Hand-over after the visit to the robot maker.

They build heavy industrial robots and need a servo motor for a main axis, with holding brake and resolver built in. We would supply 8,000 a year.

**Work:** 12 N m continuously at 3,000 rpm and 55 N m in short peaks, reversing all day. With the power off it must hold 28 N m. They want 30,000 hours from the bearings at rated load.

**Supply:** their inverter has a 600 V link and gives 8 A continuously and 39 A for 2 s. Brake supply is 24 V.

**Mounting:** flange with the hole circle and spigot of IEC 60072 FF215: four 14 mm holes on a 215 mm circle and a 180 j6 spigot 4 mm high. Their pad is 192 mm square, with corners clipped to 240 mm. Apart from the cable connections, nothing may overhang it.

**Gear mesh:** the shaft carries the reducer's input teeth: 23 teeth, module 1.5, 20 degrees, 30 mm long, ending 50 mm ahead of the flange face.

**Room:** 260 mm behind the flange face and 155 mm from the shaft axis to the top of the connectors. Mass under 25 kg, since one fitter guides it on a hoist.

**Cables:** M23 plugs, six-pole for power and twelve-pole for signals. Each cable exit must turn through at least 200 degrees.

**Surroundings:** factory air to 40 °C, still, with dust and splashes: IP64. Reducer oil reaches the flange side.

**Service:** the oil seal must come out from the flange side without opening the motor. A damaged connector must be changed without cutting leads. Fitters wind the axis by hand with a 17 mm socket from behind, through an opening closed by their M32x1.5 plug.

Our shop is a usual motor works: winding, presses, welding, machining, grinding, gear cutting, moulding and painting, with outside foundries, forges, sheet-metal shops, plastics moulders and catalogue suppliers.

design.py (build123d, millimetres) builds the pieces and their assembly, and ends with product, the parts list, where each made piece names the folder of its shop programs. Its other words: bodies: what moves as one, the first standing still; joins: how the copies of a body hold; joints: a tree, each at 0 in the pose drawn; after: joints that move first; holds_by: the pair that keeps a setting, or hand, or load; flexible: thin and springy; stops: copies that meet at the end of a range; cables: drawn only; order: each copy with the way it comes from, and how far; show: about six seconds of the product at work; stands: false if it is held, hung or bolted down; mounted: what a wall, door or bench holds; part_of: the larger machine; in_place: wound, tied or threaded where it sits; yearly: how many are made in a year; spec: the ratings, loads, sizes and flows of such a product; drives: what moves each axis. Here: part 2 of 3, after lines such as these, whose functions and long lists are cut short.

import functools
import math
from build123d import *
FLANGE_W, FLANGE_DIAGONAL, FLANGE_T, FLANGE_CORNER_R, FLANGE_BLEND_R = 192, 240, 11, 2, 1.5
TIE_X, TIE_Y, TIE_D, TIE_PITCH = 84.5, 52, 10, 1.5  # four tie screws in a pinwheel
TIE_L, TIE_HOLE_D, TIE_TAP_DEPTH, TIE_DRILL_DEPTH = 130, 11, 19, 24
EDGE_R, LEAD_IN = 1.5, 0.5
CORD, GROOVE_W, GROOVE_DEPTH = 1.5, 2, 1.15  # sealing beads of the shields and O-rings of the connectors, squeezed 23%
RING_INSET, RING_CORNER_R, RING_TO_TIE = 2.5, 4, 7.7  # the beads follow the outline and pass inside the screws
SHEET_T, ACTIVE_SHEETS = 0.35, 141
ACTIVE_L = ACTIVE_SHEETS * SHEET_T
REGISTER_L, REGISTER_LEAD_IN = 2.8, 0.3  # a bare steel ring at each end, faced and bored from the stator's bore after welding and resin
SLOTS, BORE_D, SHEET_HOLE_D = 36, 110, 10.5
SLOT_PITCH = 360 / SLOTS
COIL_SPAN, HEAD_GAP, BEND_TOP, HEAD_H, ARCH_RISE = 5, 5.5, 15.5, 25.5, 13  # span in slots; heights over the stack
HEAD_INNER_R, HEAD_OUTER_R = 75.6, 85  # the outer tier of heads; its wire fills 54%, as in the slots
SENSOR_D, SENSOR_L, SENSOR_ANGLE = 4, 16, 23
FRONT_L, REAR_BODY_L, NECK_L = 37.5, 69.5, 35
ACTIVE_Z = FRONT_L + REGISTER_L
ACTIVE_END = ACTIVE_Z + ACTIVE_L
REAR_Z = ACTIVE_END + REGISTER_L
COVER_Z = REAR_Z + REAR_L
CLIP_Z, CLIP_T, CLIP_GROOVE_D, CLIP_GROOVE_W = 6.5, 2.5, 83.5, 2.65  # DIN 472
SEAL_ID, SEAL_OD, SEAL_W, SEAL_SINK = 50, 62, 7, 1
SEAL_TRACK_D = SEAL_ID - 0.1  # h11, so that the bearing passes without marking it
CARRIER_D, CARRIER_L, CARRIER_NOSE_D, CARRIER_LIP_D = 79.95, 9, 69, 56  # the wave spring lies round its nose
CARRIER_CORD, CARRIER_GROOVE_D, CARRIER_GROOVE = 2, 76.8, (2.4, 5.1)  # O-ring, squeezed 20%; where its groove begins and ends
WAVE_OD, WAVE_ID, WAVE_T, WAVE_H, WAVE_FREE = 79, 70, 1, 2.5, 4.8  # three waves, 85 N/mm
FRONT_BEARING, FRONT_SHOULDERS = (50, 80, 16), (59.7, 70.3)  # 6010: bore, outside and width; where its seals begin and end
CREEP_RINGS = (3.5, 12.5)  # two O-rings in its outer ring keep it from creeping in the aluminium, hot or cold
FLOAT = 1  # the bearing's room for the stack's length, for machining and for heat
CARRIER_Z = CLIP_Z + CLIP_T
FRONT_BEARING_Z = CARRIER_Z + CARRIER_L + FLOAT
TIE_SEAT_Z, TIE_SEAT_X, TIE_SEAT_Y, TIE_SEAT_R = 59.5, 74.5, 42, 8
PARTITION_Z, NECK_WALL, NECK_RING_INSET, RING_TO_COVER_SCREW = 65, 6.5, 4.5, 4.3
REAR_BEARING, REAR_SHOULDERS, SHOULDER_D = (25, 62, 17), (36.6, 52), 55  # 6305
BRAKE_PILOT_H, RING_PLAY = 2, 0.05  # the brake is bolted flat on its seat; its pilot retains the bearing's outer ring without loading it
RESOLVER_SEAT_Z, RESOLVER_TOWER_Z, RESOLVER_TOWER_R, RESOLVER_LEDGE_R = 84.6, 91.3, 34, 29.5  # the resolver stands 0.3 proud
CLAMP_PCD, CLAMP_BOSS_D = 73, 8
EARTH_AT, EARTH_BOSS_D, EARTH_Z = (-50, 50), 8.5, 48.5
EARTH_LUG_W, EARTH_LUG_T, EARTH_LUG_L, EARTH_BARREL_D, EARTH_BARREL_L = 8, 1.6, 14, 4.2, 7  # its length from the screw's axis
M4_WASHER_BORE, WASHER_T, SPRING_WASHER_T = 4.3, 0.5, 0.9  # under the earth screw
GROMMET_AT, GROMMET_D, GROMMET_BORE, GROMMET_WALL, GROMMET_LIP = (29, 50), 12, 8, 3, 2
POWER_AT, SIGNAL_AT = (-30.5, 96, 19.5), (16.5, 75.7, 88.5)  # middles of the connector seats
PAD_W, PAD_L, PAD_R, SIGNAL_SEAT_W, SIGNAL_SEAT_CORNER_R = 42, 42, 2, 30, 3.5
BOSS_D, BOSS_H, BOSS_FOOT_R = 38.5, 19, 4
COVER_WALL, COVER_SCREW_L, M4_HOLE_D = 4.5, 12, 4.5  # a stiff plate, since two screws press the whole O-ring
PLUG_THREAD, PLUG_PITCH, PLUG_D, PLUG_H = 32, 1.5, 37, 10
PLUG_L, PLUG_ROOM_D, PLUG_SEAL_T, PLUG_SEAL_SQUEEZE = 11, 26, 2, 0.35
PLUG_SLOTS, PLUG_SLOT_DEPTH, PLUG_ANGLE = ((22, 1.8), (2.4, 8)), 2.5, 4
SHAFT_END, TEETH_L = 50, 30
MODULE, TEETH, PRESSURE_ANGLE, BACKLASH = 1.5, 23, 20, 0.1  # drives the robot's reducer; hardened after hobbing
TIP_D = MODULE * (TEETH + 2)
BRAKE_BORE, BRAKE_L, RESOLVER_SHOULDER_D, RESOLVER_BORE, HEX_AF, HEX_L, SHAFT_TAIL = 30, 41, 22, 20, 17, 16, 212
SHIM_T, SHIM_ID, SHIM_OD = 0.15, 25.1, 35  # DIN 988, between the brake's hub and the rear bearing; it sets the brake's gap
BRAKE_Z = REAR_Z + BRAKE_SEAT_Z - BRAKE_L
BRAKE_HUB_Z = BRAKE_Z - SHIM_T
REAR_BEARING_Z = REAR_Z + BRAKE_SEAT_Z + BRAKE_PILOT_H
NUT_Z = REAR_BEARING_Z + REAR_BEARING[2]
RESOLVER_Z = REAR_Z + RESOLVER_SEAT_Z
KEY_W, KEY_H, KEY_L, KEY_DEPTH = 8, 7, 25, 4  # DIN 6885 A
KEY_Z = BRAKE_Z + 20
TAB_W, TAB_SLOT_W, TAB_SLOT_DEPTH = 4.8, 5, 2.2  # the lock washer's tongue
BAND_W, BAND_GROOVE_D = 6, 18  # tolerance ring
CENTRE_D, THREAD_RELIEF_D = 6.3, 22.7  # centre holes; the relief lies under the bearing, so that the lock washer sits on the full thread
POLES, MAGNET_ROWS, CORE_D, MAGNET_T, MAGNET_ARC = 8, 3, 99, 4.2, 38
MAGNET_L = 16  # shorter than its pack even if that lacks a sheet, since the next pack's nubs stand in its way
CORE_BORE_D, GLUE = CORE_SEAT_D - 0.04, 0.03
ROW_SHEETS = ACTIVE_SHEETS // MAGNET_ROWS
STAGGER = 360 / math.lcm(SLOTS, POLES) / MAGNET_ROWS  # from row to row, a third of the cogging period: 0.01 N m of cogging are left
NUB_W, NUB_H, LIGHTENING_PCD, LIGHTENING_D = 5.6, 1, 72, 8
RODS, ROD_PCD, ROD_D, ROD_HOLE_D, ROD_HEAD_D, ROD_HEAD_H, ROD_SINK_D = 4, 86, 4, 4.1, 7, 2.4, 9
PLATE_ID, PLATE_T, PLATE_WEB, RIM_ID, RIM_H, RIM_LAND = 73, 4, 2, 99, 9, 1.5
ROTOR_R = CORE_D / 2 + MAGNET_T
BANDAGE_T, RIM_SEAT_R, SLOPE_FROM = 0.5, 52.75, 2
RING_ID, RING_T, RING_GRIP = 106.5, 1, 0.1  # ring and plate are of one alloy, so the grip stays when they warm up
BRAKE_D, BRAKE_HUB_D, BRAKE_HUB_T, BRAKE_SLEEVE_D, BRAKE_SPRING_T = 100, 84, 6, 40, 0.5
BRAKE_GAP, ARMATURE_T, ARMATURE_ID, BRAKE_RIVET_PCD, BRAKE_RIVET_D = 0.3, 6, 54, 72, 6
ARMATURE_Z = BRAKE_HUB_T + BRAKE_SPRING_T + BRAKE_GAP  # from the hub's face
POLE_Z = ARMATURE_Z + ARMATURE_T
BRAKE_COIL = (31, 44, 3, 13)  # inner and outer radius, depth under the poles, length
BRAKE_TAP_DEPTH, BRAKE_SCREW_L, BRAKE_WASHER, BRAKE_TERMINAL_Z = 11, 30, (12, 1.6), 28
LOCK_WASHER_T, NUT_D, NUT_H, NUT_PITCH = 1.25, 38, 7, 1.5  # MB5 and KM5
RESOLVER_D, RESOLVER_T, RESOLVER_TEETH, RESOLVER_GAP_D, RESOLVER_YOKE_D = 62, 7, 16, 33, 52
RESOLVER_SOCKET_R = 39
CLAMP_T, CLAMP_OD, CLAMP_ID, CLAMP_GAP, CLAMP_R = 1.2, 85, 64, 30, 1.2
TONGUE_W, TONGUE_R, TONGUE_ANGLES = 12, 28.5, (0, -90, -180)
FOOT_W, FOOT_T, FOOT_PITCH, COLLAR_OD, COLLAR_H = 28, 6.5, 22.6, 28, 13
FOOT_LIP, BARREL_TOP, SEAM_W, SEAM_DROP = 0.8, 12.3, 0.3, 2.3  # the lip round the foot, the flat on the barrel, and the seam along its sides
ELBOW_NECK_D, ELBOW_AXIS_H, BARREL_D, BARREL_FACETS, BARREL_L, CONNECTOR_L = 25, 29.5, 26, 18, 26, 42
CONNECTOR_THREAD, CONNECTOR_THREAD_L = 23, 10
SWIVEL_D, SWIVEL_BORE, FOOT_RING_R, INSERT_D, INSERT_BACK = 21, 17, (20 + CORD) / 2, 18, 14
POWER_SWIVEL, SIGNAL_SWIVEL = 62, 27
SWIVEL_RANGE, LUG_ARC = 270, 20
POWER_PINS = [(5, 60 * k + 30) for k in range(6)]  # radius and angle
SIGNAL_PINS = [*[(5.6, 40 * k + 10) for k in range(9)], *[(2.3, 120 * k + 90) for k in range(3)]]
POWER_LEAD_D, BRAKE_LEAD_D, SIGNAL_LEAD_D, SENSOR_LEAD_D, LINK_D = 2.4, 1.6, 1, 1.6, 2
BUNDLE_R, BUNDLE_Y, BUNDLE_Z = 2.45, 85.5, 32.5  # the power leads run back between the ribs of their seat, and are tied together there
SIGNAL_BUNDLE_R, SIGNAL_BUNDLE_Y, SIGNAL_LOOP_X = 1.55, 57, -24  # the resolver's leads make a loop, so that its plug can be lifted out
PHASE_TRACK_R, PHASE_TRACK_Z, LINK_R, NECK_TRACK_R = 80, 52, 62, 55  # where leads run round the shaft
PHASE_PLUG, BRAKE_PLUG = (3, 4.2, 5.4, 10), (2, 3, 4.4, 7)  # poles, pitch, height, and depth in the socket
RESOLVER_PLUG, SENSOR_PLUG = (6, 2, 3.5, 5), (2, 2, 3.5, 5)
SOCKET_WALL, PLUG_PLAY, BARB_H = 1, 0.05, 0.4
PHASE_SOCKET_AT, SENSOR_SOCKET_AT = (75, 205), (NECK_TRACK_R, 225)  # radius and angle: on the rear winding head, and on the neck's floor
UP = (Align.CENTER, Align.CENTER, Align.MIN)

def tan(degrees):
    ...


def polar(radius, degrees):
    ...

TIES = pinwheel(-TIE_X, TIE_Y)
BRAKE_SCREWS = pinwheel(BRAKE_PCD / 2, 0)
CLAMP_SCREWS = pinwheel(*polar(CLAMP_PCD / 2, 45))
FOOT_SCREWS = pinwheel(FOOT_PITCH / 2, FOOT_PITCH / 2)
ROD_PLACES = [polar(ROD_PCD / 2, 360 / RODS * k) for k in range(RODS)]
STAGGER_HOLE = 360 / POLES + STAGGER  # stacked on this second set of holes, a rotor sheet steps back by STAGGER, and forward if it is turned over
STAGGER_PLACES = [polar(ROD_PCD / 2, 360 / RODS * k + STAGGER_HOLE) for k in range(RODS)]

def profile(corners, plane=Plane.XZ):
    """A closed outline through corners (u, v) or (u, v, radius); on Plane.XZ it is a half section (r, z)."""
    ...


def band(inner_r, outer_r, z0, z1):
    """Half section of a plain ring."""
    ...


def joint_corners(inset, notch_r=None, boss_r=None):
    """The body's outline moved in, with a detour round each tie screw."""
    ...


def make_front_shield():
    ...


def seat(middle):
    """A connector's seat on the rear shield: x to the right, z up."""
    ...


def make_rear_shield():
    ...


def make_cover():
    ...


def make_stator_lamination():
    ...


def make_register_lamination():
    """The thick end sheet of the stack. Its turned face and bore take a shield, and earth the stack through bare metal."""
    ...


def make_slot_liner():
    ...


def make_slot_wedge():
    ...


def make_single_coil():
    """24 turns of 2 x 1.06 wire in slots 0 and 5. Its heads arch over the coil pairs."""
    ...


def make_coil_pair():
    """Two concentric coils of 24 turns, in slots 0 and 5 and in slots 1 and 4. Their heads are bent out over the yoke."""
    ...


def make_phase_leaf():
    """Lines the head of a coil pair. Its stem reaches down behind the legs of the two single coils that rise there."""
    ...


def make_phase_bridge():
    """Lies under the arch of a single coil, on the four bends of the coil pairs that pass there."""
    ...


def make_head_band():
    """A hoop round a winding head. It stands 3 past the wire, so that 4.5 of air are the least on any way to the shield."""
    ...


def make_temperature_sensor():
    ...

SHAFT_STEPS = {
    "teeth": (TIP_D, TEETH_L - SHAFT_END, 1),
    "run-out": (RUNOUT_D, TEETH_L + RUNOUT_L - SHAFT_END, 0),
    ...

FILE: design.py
def shaft_profile(stock=None):
    """Half section (r, z) from the toothed end to the tail. stock: what the named steps keep for grinding."""
    points, start, steps = [], -SHAFT_END, list(SHAFT_STEPS.values())
    for k, (name, (d, end, edge)) in enumerate(SHAFT_STEPS.items()):
        r, more = d / 2, (stock or {}).get(name, 0)
        rises, falls = k == 0 or steps[k - 1][0] < d, k == len(steps) - 1 or steps[k + 1][0] < d
        points += [(r - edge, start), (r + more, start + edge + more)] if rises and edge else [(r + more, start)]
        points += [(r + more, end - edge - more), (r - edge, end)] if falls and edge else [(r + more, end)]
        start = end
    return points


def tooth_gap():
    """One gap between two involute teeth, along X."""
    pitch_r, angle = MODULE * TEETH / 2, math.radians(PRESSURE_ANGLE)
    base_r, root_r = pitch_r * math.cos(angle), pitch_r - 1.25 * MODULE
    flank = []
    for k in range(6):
        r = base_r + (TIP_D / 2 + 0.3 - base_r) * k / 5
        roll = math.acos(base_r / r)
        flank.append(polar(r, math.degrees((math.pi * MODULE / 2 + BACKLASH) / (2 * pitch_r) + math.tan(roll) - roll - math.tan(angle) + angle)))
    root = (flank[0][0] * root_r / base_r, flank[0][1] * root_r / base_r)
    with BuildSketch(Plane.XY.offset(-SHAFT_END)) as gap:
        with BuildLine():
            Polyline((root_r, 0), root, flank[0])
            Spline(*flank)
            Polyline(flank[-1], (TIP_D / 2 + 1, flank[-1][1]), (TIP_D / 2 + 1, 0))
            mirror(about=Plane.XZ)
        make_face()
    return gap.sketch


BAND_Z = RESOLVER_Z + (RESOLVER_T - BAND_W) / 2
CENTRE_DEPTH = CENTRE_D / 2 / tan(30)


def make_shaft():
    with BuildPart() as shaft:
        revolve(profile([(0, CENTRE_DEPTH - SHAFT_END), (CENTRE_D / 2, -SHAFT_END), *shaft_profile(), (CENTRE_D / 2, SHAFT_TAIL),
                         (0, SHAFT_TAIL - CENTRE_DEPTH)]), Axis.Z)
        revolve(band(BAND_GROOVE_D / 2, RESOLVER_BORE, BAND_Z, BAND_Z + BAND_W), Axis.Z, mode=Mode.SUBTRACT)
        gap = tooth_gap()
        extrude([gap.face().rotate(Axis.Z, 360 / TEETH * k) for k in range(TEETH)], TEETH_L, dir=(0, 0, 1), mode=Mode.SUBTRACT)
        # Keyway for the brake hub, and the slot for the lock washer's tongue
        with BuildSketch(Plane.XZ.offset(KEY_DEPTH - BRAKE_BORE / 2)):
            with Locations((0, KEY_Z)):
                SlotOverall(KEY_L, KEY_W, rotation=90)
        with BuildSketch(Plane.XZ.offset(TAB_SLOT_DEPTH - REAR_BEARING[0] / 2)):
            with Locations((0, (NUT_Z + RESOLVER_Z) / 2)):
                SlotCenterToCenter(RESOLVER_Z - NUT_Z, TAB_SLOT_W, rotation=90)
        extrude(amount=-KEY_H, mode=Mode.SUBTRACT)
        # Hexagon for winding the axis by hand
        with BuildSketch(Plane.XY.offset(SHAFT_TAIL - HEX_L)):
            Circle(RESOLVER_BORE)
            RegularPolygon(HEX_AF / 2, 6, major_radius=False, mode=Mode.SUBTRACT)
        extrude(amount=HEX_L, mode=Mode.SUBTRACT)
    return shaft.part


def make_rotor_lamination():
    with BuildPart() as sheet:
        with BuildSketch():
            Circle(CORE_D / 2)
            with PolarLocations(CORE_D / 2, POLES, 180 / POLES):
                Rectangle(2 * NUB_H, NUB_W)  # nubs between the magnets
            Circle(CORE_BORE_D / 2, mode=Mode.SUBTRACT)
            with PolarLocations(LIGHTENING_PCD / 2, POLES, 180 / POLES):
                Circle(LIGHTENING_D / 2, mode=Mode.SUBTRACT)
            with Locations(*ROD_PLACES, *STAGGER_PLACES):
                Circle(ROD_HOLE_D / 2, mode=Mode.SUBTRACT)
        extrude(amount=SHEET_T)
    return sheet.part


def make_magnet():
    with BuildPart() as magnet:
        revolve(band(CORE_D / 2 + GLUE, ROTOR_R, 0, MAGNET_L).rotate(Axis.Z, -MAGNET_ARC / 2), Axis.Z, MAGNET_ARC)
        chamfer(magnet.edges().filter_by(Axis.Z), 0.3)
    return magnet.part


# The bandage's bed on an end plate: flush with the magnets, then down to the rim
BED = [(ROTOR_R, 0), (ROTOR_R, SLOPE_FROM), (RIM_SEAT_R, PLATE_T), (RIM_SEAT_R, RIM_H - RIM_LAND)]
RIM_R = (RING_ID + RING_GRIP) / 2
PLATE_OUTSIDE = [*BED, (RIM_R, RIM_H - RIM_LAND), (RIM_R, RIM_H - 0.3), (RIM_R - 0.3, RIM_H)]


def make_rotor_end_plate():
    with BuildPart() as plate:
        revolve(profile([(PLATE_ID / 2, 0), *PLATE_OUTSIDE, (RIM_ID / 2, RIM_H), (RIM_ID / 2, PLATE_T), (PLATE_ID / 2, PLATE_T)]), Axis.Z)
        with Locations(*[(x, y, PLATE_T) for x, y in ROD_PLACES]):
            CounterBoreHole(ROD_HOLE_D / 2, ROD_SINK_D / 2, PLATE_T - PLATE_WEB, PLATE_T)
    return plate.part


def make_tie_rod():
    """A long solid rivet, as set: it is bought 60 long, and 6.6 of that make the second head."""
    grip = ACTIVE_L + 2 * PLATE_WEB
    with BuildPart() as rod:
        revolve(profile([(0, ROD_HEAD_H), (ROD_HEAD_D / 2, ROD_HEAD_H, 2), (ROD_HEAD_D / 2, 0), (ROD_D / 2, 0), (ROD_D / 2, -grip),
                         (ROD_HEAD_D / 2, -grip), (ROD_HEAD_D / 2, -grip - ROD_HEAD_H, 2), (0, -grip - ROD_HEAD_H)]), Axis.Z)
    return rod.part


def make_bandage():
    bed = [*[(r, -z) for r, z in BED[:0:-1]], *[(r, ACTIVE_L + z) for r, z in BED[1:]]]
    with BuildPart() as bandage:
        revolve(profile([*bed, *[(r + BANDAGE_T, z) for r, z in bed[::-1]]]), Axis.Z)
    return bandage.part


def make_securing_ring():
    inner, outer = RING_ID / 2, RING_ID / 2 + RING_T
    with BuildPart() as ring:
        revolve(profile([(inner + 0.3, PLATE_T), (outer, PLATE_T), (outer, RIM_H + RING_T), (RIM_ID / 2, RIM_H + RING_T), (RIM_ID / 2, RIM_H), (inner, RIM_H),
                         (inner, PLATE_T + 0.8)]), Axis.Z)
    return ring.part


# ================================================================ Bearings and what holds them

def ball_track(size):
    bore, outside, width = size
    return (bore + outside) / 4, 0.3 * (outside - bore) / 2  # pitch radius, ball radius


def make_bearing_ring(size, inner_d, outer_d, o_rings=()):
    pitch_r, ball_r = ball_track(size)
    with BuildPart() as ring:
        with BuildSketch(Plane.XZ):
            with Locations(((inner_d + outer_d) / 4, size[2] / 2)):
                RectangleRounded((outer_d - inner_d) / 2, size[2], 0.8)
            with Locations((pitch_r, size[2] / 2)):
                Circle(ball_r + 0.01, mode=Mode.SUBTRACT)
            for z in o_rings:
                with Locations((outer_d / 2, z)):
                    Rectangle(2 * GROOVE_DEPTH, GROOVE_W, mode=Mode.SUBTRACT)
        revolve(axis=Axis.Z)
    return ring.part


def make_bearing_balls(size, count):
    pitch_r, ball_r = ball_track(size)
    with BuildPart() as balls:
        revolve(band(pitch_r - 1.5, pitch_r + 1.5, size[2] / 2 - 0.8, size[2] / 2 + 0.8), Axis.Z)  # cage
        with Locations((0, 0, size[2] / 2)):
            with PolarLocations(pitch_r, count, 180 / count):
                Sphere(ball_r)
    return balls.part


def make_bearing_seal(shoulders):
    with BuildPart() as seal:
        revolve(band(shoulders[0] / 2 + 0.05, shoulders[1] / 2, 0.8, 2), Axis.Z)
    return seal.part


def make_circlip():
    lug, width, hole, gap = 8.5, 7, 3, 10
    outer = CLIP_GROOVE_D / 2
    with BuildPart() as clip:
        with BuildSketch():
            Circle(outer)
            with Locations((0, 0.2 * width)):
                Circle(outer - 0.8 * width, mode=Mode.SUBTRACT)  # it thins toward its lugs
            with Locations((0, outer - lug / 2 - 1)):
                RectangleRounded(gap + 4 * hole + 2, lug, 1.5)
                with GridLocations(gap + 2 * hole, 0, 2, 1):
                    Circle(hole / 2, mode=Mode.SUBTRACT)
                Rectangle(gap, 2 * lug, mode=Mode.SUBTRACT)
            Circle(outer, mode=Mode.INTERSECT)
        extrude(amount=CLIP_T)
    return clip.part


def make_wave_spring():
    rise = (WAVE_H - WAVE_T) / 2
    rims = [Edge.make_spline([(*polar(d / 2, a), rise * (1 + math.cos(math.radians(3 * a)))) for a in range(0, 360, 10)], periodic=True)
            for d in (WAVE_ID, WAVE_OD)]
    with BuildPart() as spring:
        extrude(Face.make_surface_from_curves(*rims), WAVE_T, dir=(0, 0, 1))
    return spring.part


def make_shaft_seal():
    """Its dust lip stands at z = 0, and the sprung lip faces the reducer's oil at +z."""
    r, outer = SEAL_TRACK_D / 2, SEAL_OD / 2
    with BuildPart() as seal:
        revolve(profile([(outer - 0.5, 0), (outer, 0.7), (outer, SEAL_W - 0.7), (outer - 0.5, SEAL_W), (outer - 1.8, SEAL_W), (outer - 1.8, 2), (r + 2.2, 2),
                         (r + 2, 3.5),
                         (r + 2.8, 4.2), (r + 2.8, 5.6), (r + 1.4, 6.4), (r, 5), (r + 1.3, 2), (r, 1.3), (r, 0.8), (r + 1.6, 0)]), Axis.Z)
    return seal.part


# Turned faces of the seal carrier (r, z), from its face at the circlip
SPRING_SEAT_Z = CARRIER_L + FLOAT - WAVE_H
CARRIER_BORES = [(SEAL_OD / 2 + 0.3, 0), (SEAL_OD / 2, SEAL_SINK), (SEAL_OD / 2, SEAL_SINK + SEAL_W), (CARRIER_LIP_D / 2, SEAL_SINK + SEAL_W),
                 (CARRIER_LIP_D / 2, CARRIER_L)]
CARRIER_OUTSIDE = [(CARRIER_D / 2 - 0.3, 0), (CARRIER_D / 2, 0.3), (CARRIER_D / 2, SPRING_SEAT_Z), (CARRIER_NOSE_D / 2, SPRING_SEAT_Z),
                   (CARRIER_NOSE_D / 2, CARRIER_L)]


def make_seal_carrier():
    """Holds the shaft seal ahead of the bearing, and seats the wave spring. The seal can be changed through the circlip."""
    with BuildPart() as carrier:
        revolve(profile([*CARRIER_OUTSIDE, *CARRIER_BORES[::-1]]), Axis.Z)
        revolve(band(CARRIER_GROOVE_D / 2, CARRIER_D, *CARRIER_GROOVE), Axis.Z, mode=Mode.SUBTRACT)
    return carrier.part


def make_key():
    with BuildPart() as key:
        with BuildSketch():
            SlotOverall(KEY_L, KEY_W)
        extrude(amount=KEY_H)
        chamfer(key.edges().filter_by(Plane.XY), 0.3)
    return key.part


def make_brake_shim():
    with BuildPart() as shim:
        revolve(band(SHIM_ID / 2, SHIM_OD / 2, 0, SHIM_T), Axis.Z)
    return shim.part


def make_lock_washer():
    """One of its outer tabs is bent into a slot of the nut; the others are drawn flat."""
    with BuildPart() as washer:
        with BuildSketch():
            Circle(16)
            with PolarLocations(17.5, 13, 90):
                Rectangle(4, TAB_W)
            Circle(REAR_BEARING[0] / 2 + 0.05, mode=Mode.SUBTRACT)
            with Locations((0, REAR_BEARING[0] / 2)):
                Rectangle(TAB_W, 2 * TAB_SLOT_DEPTH - 0.4)
        extrude(amount=LOCK_WASHER_T)
        with Locations((0, NUT_D / 2 - 0.5, 0)):
            Box(TAB_W, LOCK_WASHER_T, 4.5, align=UP)
    return washer.part


def make_bearing_nut():
    r = REAR_BEARING[0] / 2
    with BuildPart() as nut:
        revolve(profile([(r, 0), (16, 0), (NUT_D / 2, 1.7), (NUT_D / 2, NUT_H - 0.5), (NUT_D / 2 - 0.5, NUT_H), (r, NUT_H)]), Axis.Z)
        with PolarLocations(NUT_D / 2, 4):
            Box(4, TAB_SLOT_W, NUT_H, align=UP, mode=Mode.SUBTRACT)
    return nut.part


# ================================================================ Keyed plugs: a socket's mouth is at x = 0, and its plug goes in along +X

def plug_width(size):
    return size[0] * size[1] + 1


def plug_outline(size, grow=0):
    """Two bevelled corners key it."""
    half, top, key = plug_width(size) / 2 + grow, size[2] / 2 + grow, size[2] / 4
    return profile([(half, top), (-half, top), (-half, key - top), (key - half, -top), (half - key, -top), (half, key - top)], Plane.YZ)


def socket_half_height(size):
    return size[2] / 2 + SOCKET_WALL


def socket_room(size):
    """Takes the plug, with a window for its barb."""
    depth = size[3]
    with BuildPart() as room:
        extrude(plug_outline(size, PLUG_PLAY), depth, dir=(1, 0, 0))
        with Locations((depth / 2 + 0.95, 0, 0)):
            Box(2, 2.4, socket_half_height(size), align=UP)
    return room.part


def make_lead_socket(size):
    """Its crimped contacts stay undrawn."""
    with BuildPart() as socket:
        Box(2 * size[3], plug_width(size) + 2 * SOCKET_WALL, 2 * socket_half_height(size), align=(Align.MIN, Align.CENTER, Align.CENTER))
        add(socket_room(size), mode=Mode.SUBTRACT)
    return socket.part


def make_lead_plug(size):
    top, depth = size[2] / 2, size[3]
    with BuildPart() as plug:
        extrude(plug_outline(size), depth, both=True)
        chamfer(plug.faces().sort_by(Axis.X)[-1].edges(), 0.3)
        extrude(profile([(depth / 2, top), (depth / 2, top + BARB_H), (depth / 2 + 1.6, top)]), 1, both=True)
    return plug.part


# ================================================================ Permanent-magnet brake, from the face of its hub

def make_brake_hub():
    """The flat spring and its three rivets, on which the armature hangs, are drawn as part of the hub."""
    end, r = BRAKE_L + BRAKE_PILOT_H, BRAKE_BORE / 2
    with BuildPart() as hub:
        revolve(profile([(r + 0.6, 0), (BRAKE_HUB_D / 2, 0), (BRAKE_HUB_D / 2, BRAKE_HUB_T + BRAKE_SPRING_T),
                         (ARMATURE_ID / 2 - 0.1, BRAKE_HUB_T + BRAKE_SPRING_T),
                         (ARMATURE_ID / 2 - 0.1, POLE_Z - 1), (BRAKE_SLEEVE_D / 2, POLE_Z - 1), (BRAKE_SLEEVE_D / 2, end - 2), (REAR_SHOULDERS[0] / 2 - 1, end),
                         (r, end), (r, 0.6)]), Axis.Z)
        with Locations((0, 0, BRAKE_HUB_T)):
            with PolarLocations(BRAKE_RIVET_PCD / 2, 3):
                Cylinder(BRAKE_RIVET_D / 2, ARMATURE_T - 1, align=UP)
        with Locations((0, r, 0)):
            Box(KEY_W, 2 * (KEY_H - KEY_DEPTH + 0.3), end, align=UP, mode=Mode.SUBTRACT)
    return hub.part


def make_brake_armature():
    with BuildPart() as armature:
        with BuildSketch(Plane.XY.offset(ARMATURE_Z)):
            Circle(BRAKE_D / 2)
            Circle(ARMATURE_ID / 2, mode=Mode.SUBTRACT)
            with PolarLocations(BRAKE_RIVET_PCD / 2, 3):
                Circle(BRAKE_RIVET_D / 2 + 0.05, mode=Mode.SUBTRACT)
        extrude(amount=ARMATURE_T)
    return armature.part


def make_brake_body():
    """Inner and outer pole; the pilot centres in the bearing's housing and retains its outer ring."""
    inner, outer, depth, length = BRAKE_COIL
    pilot, bore, end = REAR_BEARING[1] / 2 - 0.02, BRAKE_SLEEVE_D / 2 + 1, BRAKE_L + BRAKE_PILOT_H - RING_PLAY
    with BuildPart() as body:
        revolve(profile([(bore, POLE_Z), (inner, POLE_Z), (inner, POLE_Z + depth + length), (outer, POLE_Z + depth + length), (outer, POLE_Z),
                         (BRAKE_D / 2, POLE_Z), (BRAKE_D / 2, BRAKE_L - LEAD_IN), (BRAKE_D / 2 - LEAD_IN, BRAKE_L), (pilot, BRAKE_L), (pilot, end - 0.4),
                         (pilot - 0.4, end), (SHOULDER_D / 2, end), (SHOULDER_D / 2, BRAKE_L), (bore, BRAKE_L)]), Axis.Z)
        with Locations(*[(x, y, BRAKE_L) for x, y in BRAKE_SCREWS]):
            Hole(3, BRAKE_TAP_DEPTH)
    return body.part


def make_brake_coil():
    """The potted release coil, with the ring magnet behind it."""
    inner, outer, depth, length = BRAKE_COIL
    with BuildPart() as coil:
        revolve(band(inner, outer, POLE_Z + depth, POLE_Z + depth + length), Axis.Z)
    return coil.part


BRAKE_PINS = [(x, BRAKE_D / 2 + 11.5, BRAKE_TERMINAL_Z) for x in (-3.75, 3.75)]
BRAKE_SOCKET = Pos(-8, BRAKE_D / 2 + 4, BRAKE_TERMINAL_Z) * Rot(-90, 0, 0)


def make_brake_terminal():
    """A keyed socket, since the coil's polarity matters, with two tabs for the varistor."""
    with BuildPart() as terminal:
        with Locations((0, BRAKE_D / 2 + 4 + socket_half_height(BRAKE_PLUG), BRAKE_TERMINAL_Z)):
            Box(16, 10, 10, align=(Align.CENTER, Align.MAX, Align.CENTER))
        Cylinder(BRAKE_D / 2, BRAKE_L, align=UP, mode=Mode.SUBTRACT)
        with Locations(BRAKE_SOCKET):
            add(socket_room(BRAKE_PLUG), mode=Mode.SUBTRACT)
        with BuildSketch(Plane.XZ.offset(-BRAKE_PINS[0][1])):
            with Locations(*[(x, z) for x, _, z in BRAKE_PINS]):
                Rectangle(2.8, 0.8)
        extrude(amount=5)
    return terminal.part


def make_varistor():
    """A disc on two legs, whose bent ends lie flat on the brake's tabs at z = 0."""
    with BuildPart() as varistor:
        with BuildSketch(Plane.XZ):
            with Locations((0, -11)):
                Circle(5.5)
        extrude(amount=1.8, both=True)
        fillet(varistor.edges().filter_by(GeomType.CIRCLE), 1.2)
        with Locations(*[(x, 0, -10) for x, _, _ in BRAKE_PINS]):
            Cylinder(0.35, 9.8, align=UP)
        with Locations(*[(x, 0, -0.5) for x, _, _ in BRAKE_PINS]):
            Box(1.2, 3.4, 0.5, align=UP)
    return varistor.part


# ================================================================ Resolver, from the seat of its stator

RESOLVER_SOCKET = Pos(0, RESOLVER_SOCKET_R, RESOLVER_T + 0.5 + socket_half_height(RESOLVER_PLUG)) * Rot(0, 0, -90)
RESOLVER_TOOTH_W = 2.6


def make_resolver_core():
    with BuildPart() as core:
        with BuildSketch():
            Circle(RESOLVER_D / 2)
            Circle(RESOLVER_YOKE_D / 2, mode=Mode.SUBTRACT)
            with PolarLocations((RESOLVER_GAP_D + RESOLVER_YOKE_D) / 4 + 1, RESOLVER_TEETH):
                Rectangle((RESOLVER_YOKE_D - RESOLVER_GAP_D) / 2, RESOLVER_TOOTH_W)
            with PolarLocations(RESOLVER_GAP_D / 2 + 0.6, RESOLVER_TEETH):
                Rectangle(1.2, 4.6)
        extrude(amount=RESOLVER_T)
    return core.part


def make_resolver_windings():
    """A coil on each tooth; the insulating ring behind them carries the terminal block, a keyed socket of six poles."""
    coil_r, coil_l, width = RESOLVER_GAP_D / 2 + 2.5, 6, plug_width(RESOLVER_PLUG) + 8
    with BuildPart() as coil:
        with BuildSketch(Plane.YZ.offset(coil_r)):
            with Locations((0, RESOLVER_T / 2)):
                RectangleRounded(RESOLVER_TOOTH_W + 4, RESOLVER_T + 5, 2)
                Rectangle(RESOLVER_TOOTH_W, RESOLVER_T, mode=Mode.SUBTRACT)
        extrude(amount=coil_l)
    with BuildPart() as windings:
        revolve(band(coil_r + coil_l - 0.5, RESOLVER_YOKE_D / 2 + 1.5, RESOLVER_T, RESOLVER_T + 3), Axis.Z)
        with PolarLocations(0, RESOLVER_TEETH):
            add(coil.part)
        with Locations(RESOLVER_SOCKET):
            Box(RESOLVER_SOCKET_R + 2 - RESOLVER_YOKE_D / 2, width, 2 * socket_half_height(RESOLVER_PLUG), align=(Align.MIN, Align.CENTER, Align.CENTER))
            add(socket_room(RESOLVER_PLUG), mode=Mode.SUBTRACT)
    return windings.part


def make_resolver_rotor():
    """One lobe for each pair of the motor's poles."""
    lobe = 0.6
    with BuildPart() as rotor:
        with BuildSketch():
            with BuildLine():
                Spline(*[polar(RESOLVER_GAP_D / 2 - 0.5 - lobe + lobe * math.cos(math.radians(a * POLES / 2)), a) for a in range(0, 360, 15)], periodic=True)
            make_face()
            Circle(RESOLVER_BORE / 2, mode=Mode.SUBTRACT)
        extrude(amount=RESOLVER_T)
    return rotor.part


def make_tolerance_ring():
    """A split ring of waved spring strip, squeezed between the groove and the resolver's rotor."""
    strip, waves, floor, crest = 0.2, 16, BAND_GROOVE_D / 2 + 0.01, RESOLVER_BORE / 2 + 0.02
    path = [(floor if k % 4 < 2 else crest - strip, 352 * k / (4 * waves + 1)) for k in range(4 * waves + 2)]
    with BuildPart() as ring:
        extrude(profile([*[polar(r, a) for r, a in path], *[polar(r + strip, a) for r, a in path[::-1]]], Plane.XY.offset(0.05)), BAND_W - 0.1)
    return ring.part


def make_resolver_clamp():
    """A spring ring whose three tongues press on the resolver with 100 N each. Its gap lets the terminal block turn 6 degrees either way, for zeroing."""
    with BuildPart() as clamp:
        with BuildSketch() as flat:
            Circle(CLAMP_OD / 2)
            Circle(CLAMP_ID / 2, mode=Mode.SUBTRACT)
            Rectangle(CLAMP_GAP, CLAMP_OD, align=(Align.CENTER, Align.MIN), mode=Mode.SUBTRACT)
            with Locations(*[Rot(0, 0, angle) * Pos(TONGUE_R, 0) for angle in TONGUE_ANGLES]):
                Rectangle(CLAMP_PCD / 2 - TONGUE_R, TONGUE_W, align=(Align.MIN, Align.CENTER))
            fillet(flat.vertices().filter_by(lambda v: abs(v.Y) > 0.01), CLAMP_R)
            with Locations(*CLAMP_SCREWS):
                Circle(M4_HOLE_D / 2, mode=Mode.SUBTRACT)
        extrude(amount=CLAMP_T)
    return clamp.part


# ================================================================ Connectors: the barrel lies along X

BARREL_AXIS = Axis((0, 0, ELBOW_AXIS_H), (1, 0, 0))
BARREL_PLANE = Plane((0, 0, ELBOW_AXIS_H), x_dir=(1, 0, 0), z_dir=(0, -1, 0))

def make_connector_foot():
    """The elbow swivels in it; a block at -x ends the swing."""
    r = SWIVEL_D / 2 + 0.03
    with BuildPart() as foot:
        # The square block is turned off to a cone, which blends it into the collar
        with BuildSketch():
            RectangleRounded(FOOT_W, FOOT_W, 2.5)
        extrude(amount=COLLAR_H)
        revolve(profile([(0, 0), (FOOT_W, 0), (FOOT_W, FOOT_T), (COLLAR_OD / 2 + 2.5, FOOT_T), (COLLAR_OD / 2 - 0.2, COLLAR_H, 0.8), (0, COLLAR_H)]), Axis.Z,
                mode=Mode.INTERSECT)
        with BuildSketch():
            RectangleRounded(FOOT_W + 2 * FOOT_LIP, FOOT_W + 2 * FOOT_LIP, SIGNAL_SEAT_CORNER_R)
        extrude(amount=FOOT_LIP)
        with Locations(*[(x, y, FOOT_T) for x, y in FOOT_SCREWS]):
            Cylinder(3, COLLAR_H, align=UP, mode=Mode.SUBTRACT)
            Hole(1.6, FOOT_T)
        revolve(profile([(0, 0), (SWIVEL_BORE / 2, 0), (SWIVEL_BORE / 2, 3), (r, 3), (r, COLLAR_H), (0, COLLAR_H)]), Axis.Z, mode=Mode.SUBTRACT)
        swing = SWIVEL_RANGE + LUG_ARC
        revolve(band(r - 1, r + 1.5, 9, COLLAR_H).rotate(Axis.Z, -swing / 2), Axis.Z, swing, mode=Mode.SUBTRACT)
        revolve(band(FOOT_RING_R - GROOVE_W / 2, FOOT_RING_R + GROOVE_W / 2, 0, GROOVE_DEPTH), Axis.Z, mode=Mode.SUBTRACT)
    return foot.part


def make_connector_elbow():
    r, spine, relief = SWIVEL_D / 2, BARREL_D / 2 + 0.22, FOOT_PITCH / 2
    with BuildPart() as elbow:
        # Faceted barrel, rounded off behind to the spine
        with BuildSketch(Plane.YZ.offset(-BARREL_L)):
            with Locations((0, ELBOW_AXIS_H)):
                RegularPolygon(BARREL_D / 2, BARREL_FACETS, major_radius=False)
        extrude(amount=2 * BARREL_L)
        with BuildSketch():
            Circle(spine)
            Rectangle(BARREL_L + 1, 2 * spine, align=(Align.MIN, Align.CENTER))
        extrude(amount=ELBOW_AXIS_H + BARREL_TOP, mode=Mode.INTERSECT)
        with Locations(*[(BARREL_L, side * BARREL_D / 2, ELBOW_AXIS_H - SEAM_DROP) for side in (-1, 1)]):
            Box(BARREL_L - 4, 1.2, SEAM_W, align=(Align.MAX, Align.CENTER, Align.CENTER), mode=Mode.SUBTRACT)
        with Locations(*[(relief + 1, side * (BARREL_D / 2 + 2), 0) for side in (-1, 1)]):
            Cylinder(4.6, 2 * ELBOW_AXIS_H, align=UP, mode=Mode.SUBTRACT)  # room for the driver over the foot's screws
        # Neck and swivel, with its stop lug
        revolve(profile([(0, 3.1), (r, 3.1), (r, COLLAR_H), (ELBOW_NECK_D / 2, COLLAR_H),
                         (ELBOW_NECK_D / 2, ELBOW_AXIS_H), (0, ELBOW_AXIS_H)]), Axis.Z)
        revolve(band(r, spine, COLLAR_H + 0.5, ELBOW_AXIS_H - BARREL_D / 2 + 2).rotate(Axis.Z, 155), Axis.Z, 50)
        revolve(band(r - 1, r + 1.4, 9.1, COLLAR_H).rotate(Axis.Z, -LUG_ARC / 2), Axis.Z, LUG_ARC)
        with BuildSketch(Plane.XZ.offset(ELBOW_NECK_D / 2 - 0.5)):
            with Locations((0, COLLAR_H + 4)):
                Circle(1.6)
        extrude(amount=1, mode=Mode.SUBTRACT)
        # The leads' way
        Cylinder(SWIVEL_BORE / 2, ELBOW_AXIS_H + 4, align=UP, mode=Mode.SUBTRACT)
        revolve(profile([(-5, 0), (-5, INSERT_D / 2), (BARREL_L + 1, INSERT_D / 2), (BARREL_L + 1, 0)], BARREL_PLANE), BARREL_AXIS, mode=Mode.SUBTRACT)
    return elbow.part


def make_connector_sleeve():
    """M23x1 for the cable plug's nut, with the key that clocks the plug."""
    r, start = CONNECTOR_THREAD / 2, CONNECTOR_L - CONNECTOR_THREAD_L
    crests = [point for k in range(CONNECTOR_THREAD_L) for point in ((start + k, r - 0.5), (start + k + 0.5, r))]
    with BuildPart() as sleeve:
        revolve(profile([(BARREL_L, INSERT_D / 2), (BARREL_L, r - 0.3), (BARREL_L + 1.5, r - 0.3), (BARREL_L + 1.5, r + 0.6), (BARREL_L + 3, r + 0.6),
                         (BARREL_L + 3.6, r - 0.2), (start - 0.4, r - 0.2),
                         *crests, (CONNECTOR_L, r - 0.6), (CONNECTOR_L, r - 1.5), (BARREL_L + 4, r - 1.5), (BARREL_L + 4, INSERT_D / 2)], BARREL_PLANE),
                BARREL_AXIS)
        with Locations((CONNECTOR_L - 6.5, 0, ELBOW_AXIS_H + r - 1.8)):
            Box(11, 2, 1.6)
    return sleeve.part


def make_connector_insert(pins, pin_d):
    with BuildPart() as insert:
        with BuildSketch(Plane.YZ.offset(INSERT_BACK)):
            with Locations((0, ELBOW_AXIS_H)):
                Circle(INSERT_D / 2)
        extrude(amount=BARREL_L + 4 - INSERT_BACK)
        with BuildSketch(Plane.YZ.offset(INSERT_BACK)):
            with Locations((0, ELBOW_AXIS_H)):
                with Locations(*[polar(*pin) for pin in pins]):
                    Circle(pin_d / 2)
        extrude(amount=CONNECTOR_L - 2 - INSERT_BACK)
    return insert.part


# ================================================================ Plug, seals, screws and small parts

def make_plug():
    r = PLUG_D / 2
    with BuildPart() as plug:
        revolve(profile([(PLUG_ROOM_D / 2, -PLUG_L), (PLUG_THREAD / 2 - 1, -PLUG_L), (PLUG_THREAD / 2, 1 - PLUG_L), (PLUG_THREAD / 2, 0), (r, 0, 0.4), (r, 6),
                         (r - 0.8, 6), (r - 0.8, 7.2),
                         (r, 7.2), (r, PLUG_H, 0.4), (0, PLUG_H), (0, PLUG_H - 4.5), (PLUG_ROOM_D / 2, PLUG_H - 4.5)]), Axis.Z)
        with BuildSketch(Plane.XY.offset(PLUG_H)):
            for length, width in PLUG_SLOTS:
                RectangleRounded(length, width, 0.6)
        extrude(amount=-PLUG_SLOT_DEPTH, mode=Mode.SUBTRACT)
    return plug.part


def make_plug_seal():
    with BuildPart() as seal:
        revolve(band(PLUG_THREAD / 2, PLUG_D / 2 - 0.25, 0, PLUG_SEAL_T), Axis.Z)
    return seal.part


def make_o_ring(corners=None, cord=CORD, radius=FOOT_RING_R):
    """Round, or as it lies in the groove through those corners."""
    with BuildPart() as ring:
        if corners:
            path = profile(corners, Plane.XY).wire()
            with BuildSketch(Plane(path @ 0, z_dir=path % 0)):
                Circle(cord / 2)
            sweep(path=path)
        else:
            Torus(radius, cord / 2)
    return ring.part


def make_screw(d, length, head_d, head_h, socket=0, knurls=0, washer=None):
    """A cap screw, with a six-lobe socket of that size or a hexagon one; its head stands on z = 0, and a captive washer lies under it."""
    tip = d / 10
    with BuildPart() as screw:
        revolve(profile([(0, -length), (d / 2 - tip, -length), (d / 2, tip - length), (d / 2, 0), (head_d / 2, 0), (head_d / 2, head_h, d / 8), (0, head_h)]),
                Axis.Z)
        with BuildSketch(Plane.XY.offset(head_h)) as drive:
            if socket:
                Circle(socket / 2)
                with PolarLocations(0.55 * socket, 6):
                    Circle(0.19 * socket, mode=Mode.SUBTRACT)
            else:
                RegularPolygon(0.42 * d, 6, major_radius=False)
        extrude(amount=-0.5 * head_h, mode=Mode.SUBTRACT)
        if knurls:
            with PolarLocations(head_d / 2, knurls):
                Box(0.35, 0.35, head_h, rotation=(0, 0, 45), align=UP, mode=Mode.SUBTRACT)
        if washer:
            revolve(band(0, washer[0] / 2, -washer[1], 0), Axis.Z)
    return screw.part


def make_earth_terminal():
    r, barrel = EARTH_LUG_W / 2, Plane.YZ.offset(EARTH_LUG_L - EARTH_BARREL_L)
    with BuildPart() as terminal:
        with BuildSketch():
            Circle(r)
            Rectangle(r, EARTH_LUG_W, align=(Align.MIN, Align.CENTER))
            Circle(M4_WASHER_BORE / 2, mode=Mode.SUBTRACT)
        extrude(amount=EARTH_LUG_T)
        for plane, width, height in ((Plane.YZ.offset(r), EARTH_LUG_W, EARTH_LUG_T), (barrel, EARTH_BARREL_D, EARTH_BARREL_D)):
            with BuildSketch(plane):
                RectangleRounded(width, height, 0.49 * height, align=(Align.CENTER, Align.MIN))
        loft()
        with BuildSketch(barrel):
            with Locations((0, EARTH_BARREL_D / 2)):
                Circle(EARTH_BARREL_D / 2)
                Circle((EARTH_BARREL_D - EARTH_LUG_T) / 2, mode=Mode.SUBTRACT)
        extrude(amount=EARTH_BARREL_L)
    return terminal.part


def make_washer():
    with BuildPart() as washer:
        revolve(band(M4_WASHER_BORE / 2, EARTH_LUG_W / 2, 0, WASHER_T), Axis.Z)
    return washer.part


def make_spring_washer():
    """As it lies, pressed flat."""
    with BuildPart() as washer:
        revolve(band(M4_WASHER_BORE / 2, 3.8, 0, SPRING_WASHER_T), Axis.Z, 355)
    return washer.part


def make_cable_tie():
    """Drawn tight round the power leads and cut short."""
    r, strap, width, head = BUNDLE_R + POWER_LEAD_D / 2, 1, 2.5, (5, 3.6, 4.7)
    with BuildPart() as tie:
        revolve(band(r, r + strap, -width / 2, width / 2), Axis.Z)
        with Locations((0, -r - head[1] / 2, 0)):
            Box(*head)
    return tie.part


def make_grommet():
    r, bore, lip, top = GROMMET_D / 2, GROMMET_BORE / 2, GROMMET_D / 2 + GROMMET_LIP, GROMMET_WALL + GROMMET_LIP
    with BuildPart() as grommet:
        revolve(profile([(bore, -GROMMET_LIP, 0.4), (lip, -GROMMET_LIP, 0.8), (lip, 0, 0.8), (r, 0), (r, GROMMET_WALL), (lip, GROMMET_WALL, 0.8),
                         (lip, top, 0.8), (bore, top, 0.4)]), Axis.Z)
    return grommet.part


# ================================================================ Places

MOTOR = Pos(0, 0, FLANGE_W / 2) * Rot(90, 0, 0)
FLIP = Rot(180, 0, 0)


def at(z, x=0, y=0, turn=0):
    return MOTOR * Pos(x, y, z) * Rot(0, 0, turn)


POWER_FOOT, SIGNAL_FOOT = at(REAR_Z) * seat(POWER_AT).location, at(REAR_Z) * seat(SIGNAL_AT).location
POWER_ELBOW, SIGNAL_ELBOW = POWER_FOOT * Rot(0, 0, POWER_SWIVEL), SIGNAL_FOOT * Rot(0, 0, SIGNAL_SWIVEL)
PLUG_Z = COVER_Z + BOSS_H + PLUG_SEAL_T - PLUG_SEAL_SQUEEZE
RING_SINK = GROOVE_DEPTH - CORD / 2  # from a joint face to the middle of the O-ring in its groove
GROUPS = SLOTS // 6  # coil pairs, and single coils, round the stator
GROUP_PITCH, PAIR_MIDDLE = 360 / GROUPS, COIL_SPAN * SLOT_PITCH / 2
STACK_ENDS = (at(ACTIVE_Z) * FLIP, at(ACTIVE_END))
MAGNET_STARTS = [ACTIVE_Z + (row + 0.5) * ACTIVE_L / MAGNET_ROWS - MAGNET_L / 2 for row in range(MAGNET_ROWS)]
MAGNET_PLACES = [(z, k * 360 / POLES + (row - 1) * STAGGER) for row, z in enumerate(MAGNET_STARTS) for k in range(POLES)]
EARTH = at(REAR_Z + EARTH_Z, *EARTH_AT, turn=20) * FLIP
SENSOR = at(ACTIVE_END + HEAD_H + SENSOR_D / 2, *polar((HEAD_INNER_R + HEAD_OUTER_R) / 2, SENSOR_ANGLE), turn=SENSOR_ANGLE)
ELBOW_SWING = SWIVEL_RANGE / 2
PHASE_SOCKET = (at(ACTIVE_END + HEAD_H + socket_half_height(PHASE_PLUG), *polar(*PHASE_SOCKET_AT), turn=PHASE_SOCKET_AT[1] + 90)
                * Pos(-PHASE_PLUG[3], 0))
SENSOR_SOCKET = at(REAR_Z + REAR_BODY_L + socket_half_height(SENSOR_PLUG), *polar(*SENSOR_SOCKET_AT), turn=SENSOR_SOCKET_AT[1] - 90)
BRAKE_MOUTH, RESOLVER_MOUTH = at(BRAKE_Z) * BRAKE_SOCKET, at(RESOLVER_Z) * RESOLVER_SOCKET
SCREWS = {  # thread, length, head's diameter and height, six-lobe socket, knurls, captive washer
    "Tie screw": (TIE_D, TIE_L, 16, 10, 9, 48), "Cover screw": (4, COVER_SCREW_L, 7, 4, 3.9), "Connector screw": (3, 12, 5.5, 2.4, 2.8),
    "Brake screw": (6, BRAKE_SCREW_L, 10, 6, 0, 0, BRAKE_WASHER), "Clamp screw": (4, 8, 7, 4), "Earth screw": (4, 10, 7, 4)}


def rotor_sheet_place(k):
    """The three packs of the core share their rods, and each stands STAGGER on from the one before."""
    z = ACTIVE_Z + k * SHEET_T
    return (at(z, turn=-STAGGER_HOLE), at(z), at(z + SHEET_T, turn=STAGGER_HOLE) * FLIP)[k // ROW_SHEETS]


def on_both_heads(angle, height):
    """A place for each coil group, at the front end of the stack and then at its rear end."""
    return [end * Rot(0, 0, way * (angle + k * GROUP_PITCH)) * Pos(0, 0, height) for end, way in zip(STACK_ENDS, (-1, 1)) for k in range(GROUPS)]


# ================================================================ Leads

def spot(place, *point):
    return (place * Pos(*point)).position


def lead(d, finish, corners, first_body="housing"):
    """A wire along straight runs, with each corner rounded as widely as its neighbours allow."""
    ways = [(b - a).normalized() for a, b in zip(corners, corners[1:])]
    runs = [(b - a).length for a, b in zip(corners, corners[1:])]
    bends = [0, *[tan(u.get_angle(v) / 2) + 1e-6 for u, v in zip(ways, ways[1:])], 0]
    through = [(corners[0], ways[0])]
    for k in range(1, len(ways)):
        back = 0.96 * bends[k] * min(runs[k - 1] / (bends[k - 1] + bends[k]), runs[k] / (bends[k] + bends[k + 1]), (4 if bends[k] > 0.3 else 30) * d)
        through += [(corners[k] - ways[k - 1] * back, ways[k - 1]), (corners[k] + ways[k] * back, ways[k])]
    through.append((corners[-1], ways[-1]))
    return {"d": d, "finish": finish, "through": [[first_body if k < 3 else "housing", list(point), list(way)] for k, (point, way) in enumerate(through)]}


def in_shield(x, y, z):
    return spot(at(REAR_Z), x, y, z)


def behind_heads(r, angle, height):
    return spot(MOTOR, *polar(r, angle), ACTIVE_END + HEAD_H + height)


def track(r, start, end, z):
    """Round the shaft from one angle to another, at a depth in the rear shield."""
    steps = max(round(abs(end - start) / 20), 1)
    return [in_shield(*polar(r, start + (end - start) * k / steps), z) for k in range(steps + 1)]


def alongside(spine, offset):
    """The corners of a wire that keeps its place in a bundle; offset is that place at the bundle's start."""
    corners = [spine[0] + offset]
    for before, corner, after in zip(spine, spine[1:], spine[2:]):
        coming = (corner - before).normalized()
        mitre = (coming + (after - corner).normalized()).normalized()
        corners.append(corner + offset - coming * (offset.dot(mitre) / coming.dot(mitre)))
        offset = offset - mitre * (2 * offset.dot(mitre))
    return [*corners, spine[-1] + offset]


def from_contact(elbow, pin, bundle_r):
    """From the back of a contact round the elbow; and the wire's place in the bundle that leaves the connector's foot."""
    across, up = polar(*pin)
    return ([spot(elbow, INSERT_BACK, across, ELBOW_AXIS_H + up), spot(elbow, -up, across, ELBOW_AXIS_H + up)],
            (spot(elbow, -up, across, 0) - elbow.position) * (bundle_r / pin[0]))


def to_pole(mouth, size, pole, straight, socket=False):
    """The last run into the back of a plug, or of its socket."""
    poles, pitch, _, depth = size
    y = (pole - (poles - 1) / 2) * pitch
    return [spot(mouth, 2 * depth + run if socket else -depth - run, y, 0) for run in (straight, 0)]


def power_leads():
    """Through the wall and the tie as one bundle. The three phases then go a quarter turn round the room, which lets the stator stand off."""
    x, z = POWER_AT[::2]
    trunk = [spot(POWER_FOOT, 0, 0, COLLAR_H), in_shield(x, BUNDLE_Y, z)]
    plus, earth, v, w, u, minus = sorted((from_contact(POWER_ELBOW, pin, BUNDLE_R) for pin in POWER_PINS),
                                         key=lambda wire: math.atan2(wire[1].Y, wire[1].X) % math.tau)

    def run(d, colour, wire, turn_z, branch, end):
        corners = alongside([*trunk, in_shield(x, BUNDLE_Y, turn_z), *branch], wire[1])
        return lead(d, f"{colour} silicone", [*wire[0], *corners[:-1], *end], "power elbow")

    phases = [*track(PHASE_TRACK_R, 128, 160, PHASE_TRACK_Z), to_pole(PHASE_SOCKET, PHASE_PLUG, 1, 9)[0]]
    lug, brake = [spot(EARTH, EARTH_LUG_L + straight, 0, EARTH_BARREL_D / 2) for straight in (10.5, 0)], to_pole(BRAKE_MOUTH, BRAKE_PLUG, 0, 6)
    return [*[run(POWER_LEAD_D, colour, wire, PHASE_TRACK_Z, phases, to_pole(PHASE_SOCKET, PHASE_PLUG, pole, 9))
              for pole, (wire, colour) in enumerate(((u, "black"), (w, "grey"), (v, "brown")))],
            run(POWER_LEAD_D, "green", earth, EARTH_Z + 3, lug[:1], lug),
            *[run(BRAKE_LEAD_D, colour, wire, BUNDLE_Z + 8, brake[:1], to_pole(BRAKE_MOUTH, BRAKE_PLUG, pole, 6))
              for pole, (wire, colour) in enumerate(((minus, "blue"), (plus, "red")))]]


def coil_end(phase, group, last):
    """Radius, angle and height. Each phase has four groups a quarter turn apart, pairs and single coils in turn; the first follow the phase socket."""
    place = 8 + phase + 3 * group
    angle = place * GROUP_PITCH / 2 + (COIL_SPAN * SLOT_PITCH - 6 if last else 6)
    return (66, angle, -4) if place % 2 else (80, angle, 0)


def link(start, end, height):
    """From coil to coil, inside the socket and clear of the brake."""
    inset = (end[1] - start[1]) / 5
    way = track(LINK_R, start[1] + inset, end[1] - inset, HEAD_H - REGISTER_L + height)
    return lead(LINK_D, "white glass sleeving", [behind_heads(*start), *way, behind_heads(*end)])


def winding_leads():
    """From the socket to the start of each phase, from group to group, and the star point."""
    def feeder(phase, pole, r):
        end = coil_end(phase, 0, False)
        return lead(LINK_D, "white glass sleeving", [*to_pole(PHASE_SOCKET, PHASE_PLUG, pole, 4, True)[::-1],
                                                     *track(r, PHASE_SOCKET_AT[1] + 22, end[1] - 10, HEAD_H + 7), behind_heads(*end)])

    return [feeder(0, 0, 80), feeder(2, 1, 76), feeder(1, 2, 72),
            *[link(coil_end(phase, group, True), coil_end(phase, group + 1, False), 4 + 2.5 * phase) for phase in range(3) for group in range(3)],
            *[link(coil_end(phase, 3, True), coil_end(phase + 1, 3, True), 4) for phase in (0, 1)]]


def signal_leads():
    """Six wires loop back to the resolver's plug, and two go on round the neck to the sensor's socket."""
    x, z = SIGNAL_AT[::2]
    mouth_z = RESOLVER_SEAT_Z + RESOLVER_SOCKET.position.Z
    trunk = [spot(SIGNAL_FOOT, 0, 0, COLLAR_H), in_shield(x, SIGNAL_BUNDLE_Y, z), in_shield(SIGNAL_LOOP_X, SIGNAL_BUNDLE_Y, z - 6)]
    wires = sorted((from_contact(SIGNAL_ELBOW, pin, SIGNAL_BUNDLE_R) for pin in SIGNAL_PINS[:8]), key=lambda wire: wire[1].Y)
    loop = [*trunk, *[in_shield(across, SIGNAL_BUNDLE_Y, mouth_z) for across in (SIGNAL_LOOP_X, 0)]]
    onward = [*trunk, *track(NECK_TRACK_R, 135, SENSOR_SOCKET_AT[1] - 25, REAR_BODY_L + 4)]
    looped = sorted(([*start, *alongside(loop, offset)[:-1]] for start, offset in wires[:6]), key=lambda corners: corners[-1].Z)
    return [*[lead(SIGNAL_LEAD_D, f"{colour} PTFE", [*corners, *to_pole(RESOLVER_MOUTH, RESOLVER_PLUG, pole, SIGNAL_BUNDLE_Y - RESOLVER_SOCKET_R - 7 + pole)],
                   "signal elbow") for pole, (corners, colour) in enumerate(zip(looped, ("red", "black", "yellow", "blue", "white", "orange")))],
            *[lead(SIGNAL_LEAD_D, f"{colour} PTFE", [*start, *alongside(onward, offset), *to_pole(SENSOR_SOCKET, SENSOR_PLUG, pole, 5, True)], "signal elbow")
              for pole, ((start, offset), colour) in enumerate(zip(wires[6:], ("brown", "white")))]]


def sensor_leads():
    """Doubly sleeved from the winding to their plug. Half a turn of spare length lies in the neck, away from all that turns."""
    spine = [spot(SENSOR, 0, SENSOR_L / 2, 0), spot(SENSOR, 0, SENSOR_L / 2 + 6, 0), *[in_shield(*GROMMET_AT, z) for z in (PARTITION_Z - 20, REAR_BODY_L + 12)],
             *track(NECK_TRACK_R, 35, SENSOR_SOCKET_AT[1] - 335, REAR_BODY_L + 4)]
    return [lead(SENSOR_LEAD_D, "yellow PTFE", [*alongside(spine, spot(SENSOR, side, 0, 0) - SENSOR.position), *to_pole(SENSOR_SOCKET, SENSOR_PLUG, pole, 6)])
            for pole, side in enumerate((-0.9, 0.9))]


if __name__ == "__main__":
    register_sheet, stator_sheet, rotor_sheet = make_register_lamination(), make_stator_lamination(), make_rotor_lamination()
    liner, wedge, coil_pair, single_coil = make_slot_liner(), make_slot_wedge(), make_coil_pair(), make_single_coil()
    phase_leaf, phase_bridge, head_band = make_phase_leaf(), make_phase_bridge(), make_head_band()
    magnet, end_plate, tie_rod, securing_ring = make_magnet(), make_rotor_end_plate(), make_tie_rod(), make_securing_ring()
    front_seal, rear_seal = make_bearing_seal(FRONT_SHOULDERS), make_bearing_seal(REAR_SHOULDERS)
    bead, foot_ring, creep_ring = make_o_ring(joint_corners(RING_INSET)), make_o_ring(), make_o_ring(radius=FRONT_BEARING[1] / 2 - RING_SINK)
    foot, elbow, sleeve = make_connector_foot(), make_connector_elbow(), make_connector_sleeve()
    screw = {name: make_screw(*size) for name, size in SCREWS.items()}
    assembly = Compound(children=[
        MOTOR * make_front_shield(),  # Front shield-1
        at(REAR_Z) * make_rear_shield(),  # Rear shield-1
        at(COVER_Z) * make_cover(),  # Cover-1
        *[place * register_sheet for place in STACK_ENDS],  # Register lamination
        *[at(ACTIVE_Z + k * SHEET_T) * stator_sheet for k in range(ACTIVE_SHEETS)],  # Stator lamination
        *[at(ACTIVE_Z, turn=k * SLOT_PITCH) * liner for k in range(SLOTS)],  # Slot liner
        *[at(ACTIVE_Z, turn=k * SLOT_PITCH) * wedge for k in range(SLOTS)],  # Slot wedge
        *[at(ACTIVE_Z, turn=k * GROUP_PITCH) * coil_pair for k in range(GROUPS)],  # Coil pair
        *[at(ACTIVE_Z, turn=(k + 0.5) * GROUP_PITCH) * single_coil for k in range(GROUPS)],  # Single coil
        *[place * phase_leaf for place in on_both_heads(PAIR_MIDDLE, 0)],  # Phase leaf
        *[place * phase_bridge for place in on_both_heads(PAIR_MIDDLE + GROUP_PITCH / 2, BEND_TOP)],  # Phase bridge
        *[place * head_band for place in STACK_ENDS],  # Head band
        SENSOR * make_temperature_sensor(),  # Temperature sensor-1
        *[at(z) * bead for z in (FRONT_L - RING_SINK, REAR_Z + RING_SINK)],  # Shield bead
        *[at(REAR_Z + TIE_SEAT_Z, x, y) * screw["Tie screw"] for x, y in TIES],  # Tie screw
        MOTOR * make_shaft(),  # Shaft-1
        *[rotor_sheet_place(k) * rotor_sheet for k in range(ACTIVE_SHEETS)],  # Rotor lamination
        *[place * end_plate for place in STACK_ENDS],  # Rotor end plate
        *[at(ACTIVE_END + PLATE_WEB, x, y) * tie_rod for x, y in ROD_PLACES],  # Rotor tie rod
        *[at(z, turn=angle) * magnet for z, angle in MAGNET_PLACES],  # Magnet
        at(ACTIVE_Z) * make_bandage(),  # Bandage-1
        *[place * securing_ring for place in STACK_ENDS],  # Securing ring
        at(CLIP_Z) * make_circlip(),  # Circlip-1
        at(CARRIER_Z) * make_seal_carrier(),  # Seal carrier-1
        at(CARRIER_Z + sum(CARRIER_GROOVE) / 2) * make_o_ring(cord=CARRIER_CORD, radius=(CARRIER_GROOVE_D + CARRIER_CORD) / 2),  # Carrier O-ring-1
        at(CARRIER_Z + SEAL_SINK + SEAL_W) * FLIP * make_shaft_seal(),  # Shaft seal-1
        at(CARRIER_Z + SPRING_SEAT_Z) * make_wave_spring(),  # Wave spring-1
        at(FRONT_BEARING_Z) * make_bearing_ring(FRONT_BEARING, FRONT_BEARING[0], FRONT_SHOULDERS[0]),  # Front bearing inner ring-1
        at(FRONT_BEARING_Z) * make_bearing_ring(FRONT_BEARING, FRONT_SHOULDERS[1], FRONT_BEARING[1], CREEP_RINGS),  # Front bearing outer ring-1
        at(FRONT_BEARING_Z) * make_bearing_balls(FRONT_BEARING, 14),  # Front bearing balls-1
        *[place * front_seal for place in (at(FRONT_BEARING_Z), at(FRONT_BEARING_Z + FRONT_BEARING[2]) * FLIP)],  # Front bearing seal
        *[at(FRONT_BEARING_Z + z) * creep_ring for z in CREEP_RINGS],  # Front bearing O-ring
        at(REAR_BEARING_Z) * make_bearing_ring(REAR_BEARING, REAR_BEARING[0], REAR_SHOULDERS[0]),  # Rear bearing inner ring-1
        at(REAR_BEARING_Z) * make_bearing_ring(REAR_BEARING, REAR_SHOULDERS[1], REAR_BEARING[1]),  # Rear bearing outer ring-1
        at(REAR_BEARING_Z) * make_bearing_balls(REAR_BEARING, 7),  # Rear bearing balls-1
        *[place * rear_seal for place in (at(REAR_BEARING_Z), at(NUT_Z) * FLIP)],  # Rear bearing seal
        at(NUT_Z) * make_lock_washer(),  # Lock washer-1
        at(NUT_Z + LOCK_WASHER_T) * make_bearing_nut(),  # Bearing nut-1
        at(KEY_Z, y=BRAKE_BORE / 2 - KEY_DEPTH) * Rot(-90, 0, 90) * make_key(),  # Brake key-1
        at(REAR_BEARING_Z - SHIM_T) * make_brake_shim(),  # Brake shim-1
        at(BRAKE_HUB_Z) * make_brake_hub(),  # Brake hub-1
        at(BRAKE_Z) * make_brake_armature(),  # Brake armature-1
        at(BRAKE_Z) * make_brake_body(),  # Brake body-1
        at(BRAKE_Z) * make_brake_coil(),  # Brake coil-1
        at(BRAKE_Z) * make_brake_terminal(),  # Brake terminal-1
        at(BRAKE_Z + BRAKE_TERMINAL_Z + 0.4, y=BRAKE_PINS[0][1] - 1.8) * FLIP * make_varistor(),  # Varistor-1
        *[at(REAR_Z + REAR_BODY_L + BRAKE_WASHER[1], x, y) * screw["Brake screw"] for x, y in BRAKE_SCREWS],  # Brake screw
        at(BAND_Z) * make_tolerance_ring(),  # Tolerance ring-1
        at(RESOLVER_Z) * make_resolver_rotor(),  # Resolver rotor-1
        at(RESOLVER_Z) * make_resolver_core(),  # Resolver stator-1
        at(RESOLVER_Z) * make_resolver_windings(),  # Resolver windings-1
        at(RESOLVER_Z + RESOLVER_T) * make_resolver_clamp(),  # Resolver clamp-1
        *[at(RESOLVER_Z + RESOLVER_T + CLAMP_T, x, y) * screw["Clamp screw"] for x, y in CLAMP_SCREWS],  # Clamp screw
        EARTH * make_earth_terminal(),  # Earth terminal-1
        EARTH * Pos(0, 0, EARTH_LUG_T) * make_washer(),  # Earth washer-1
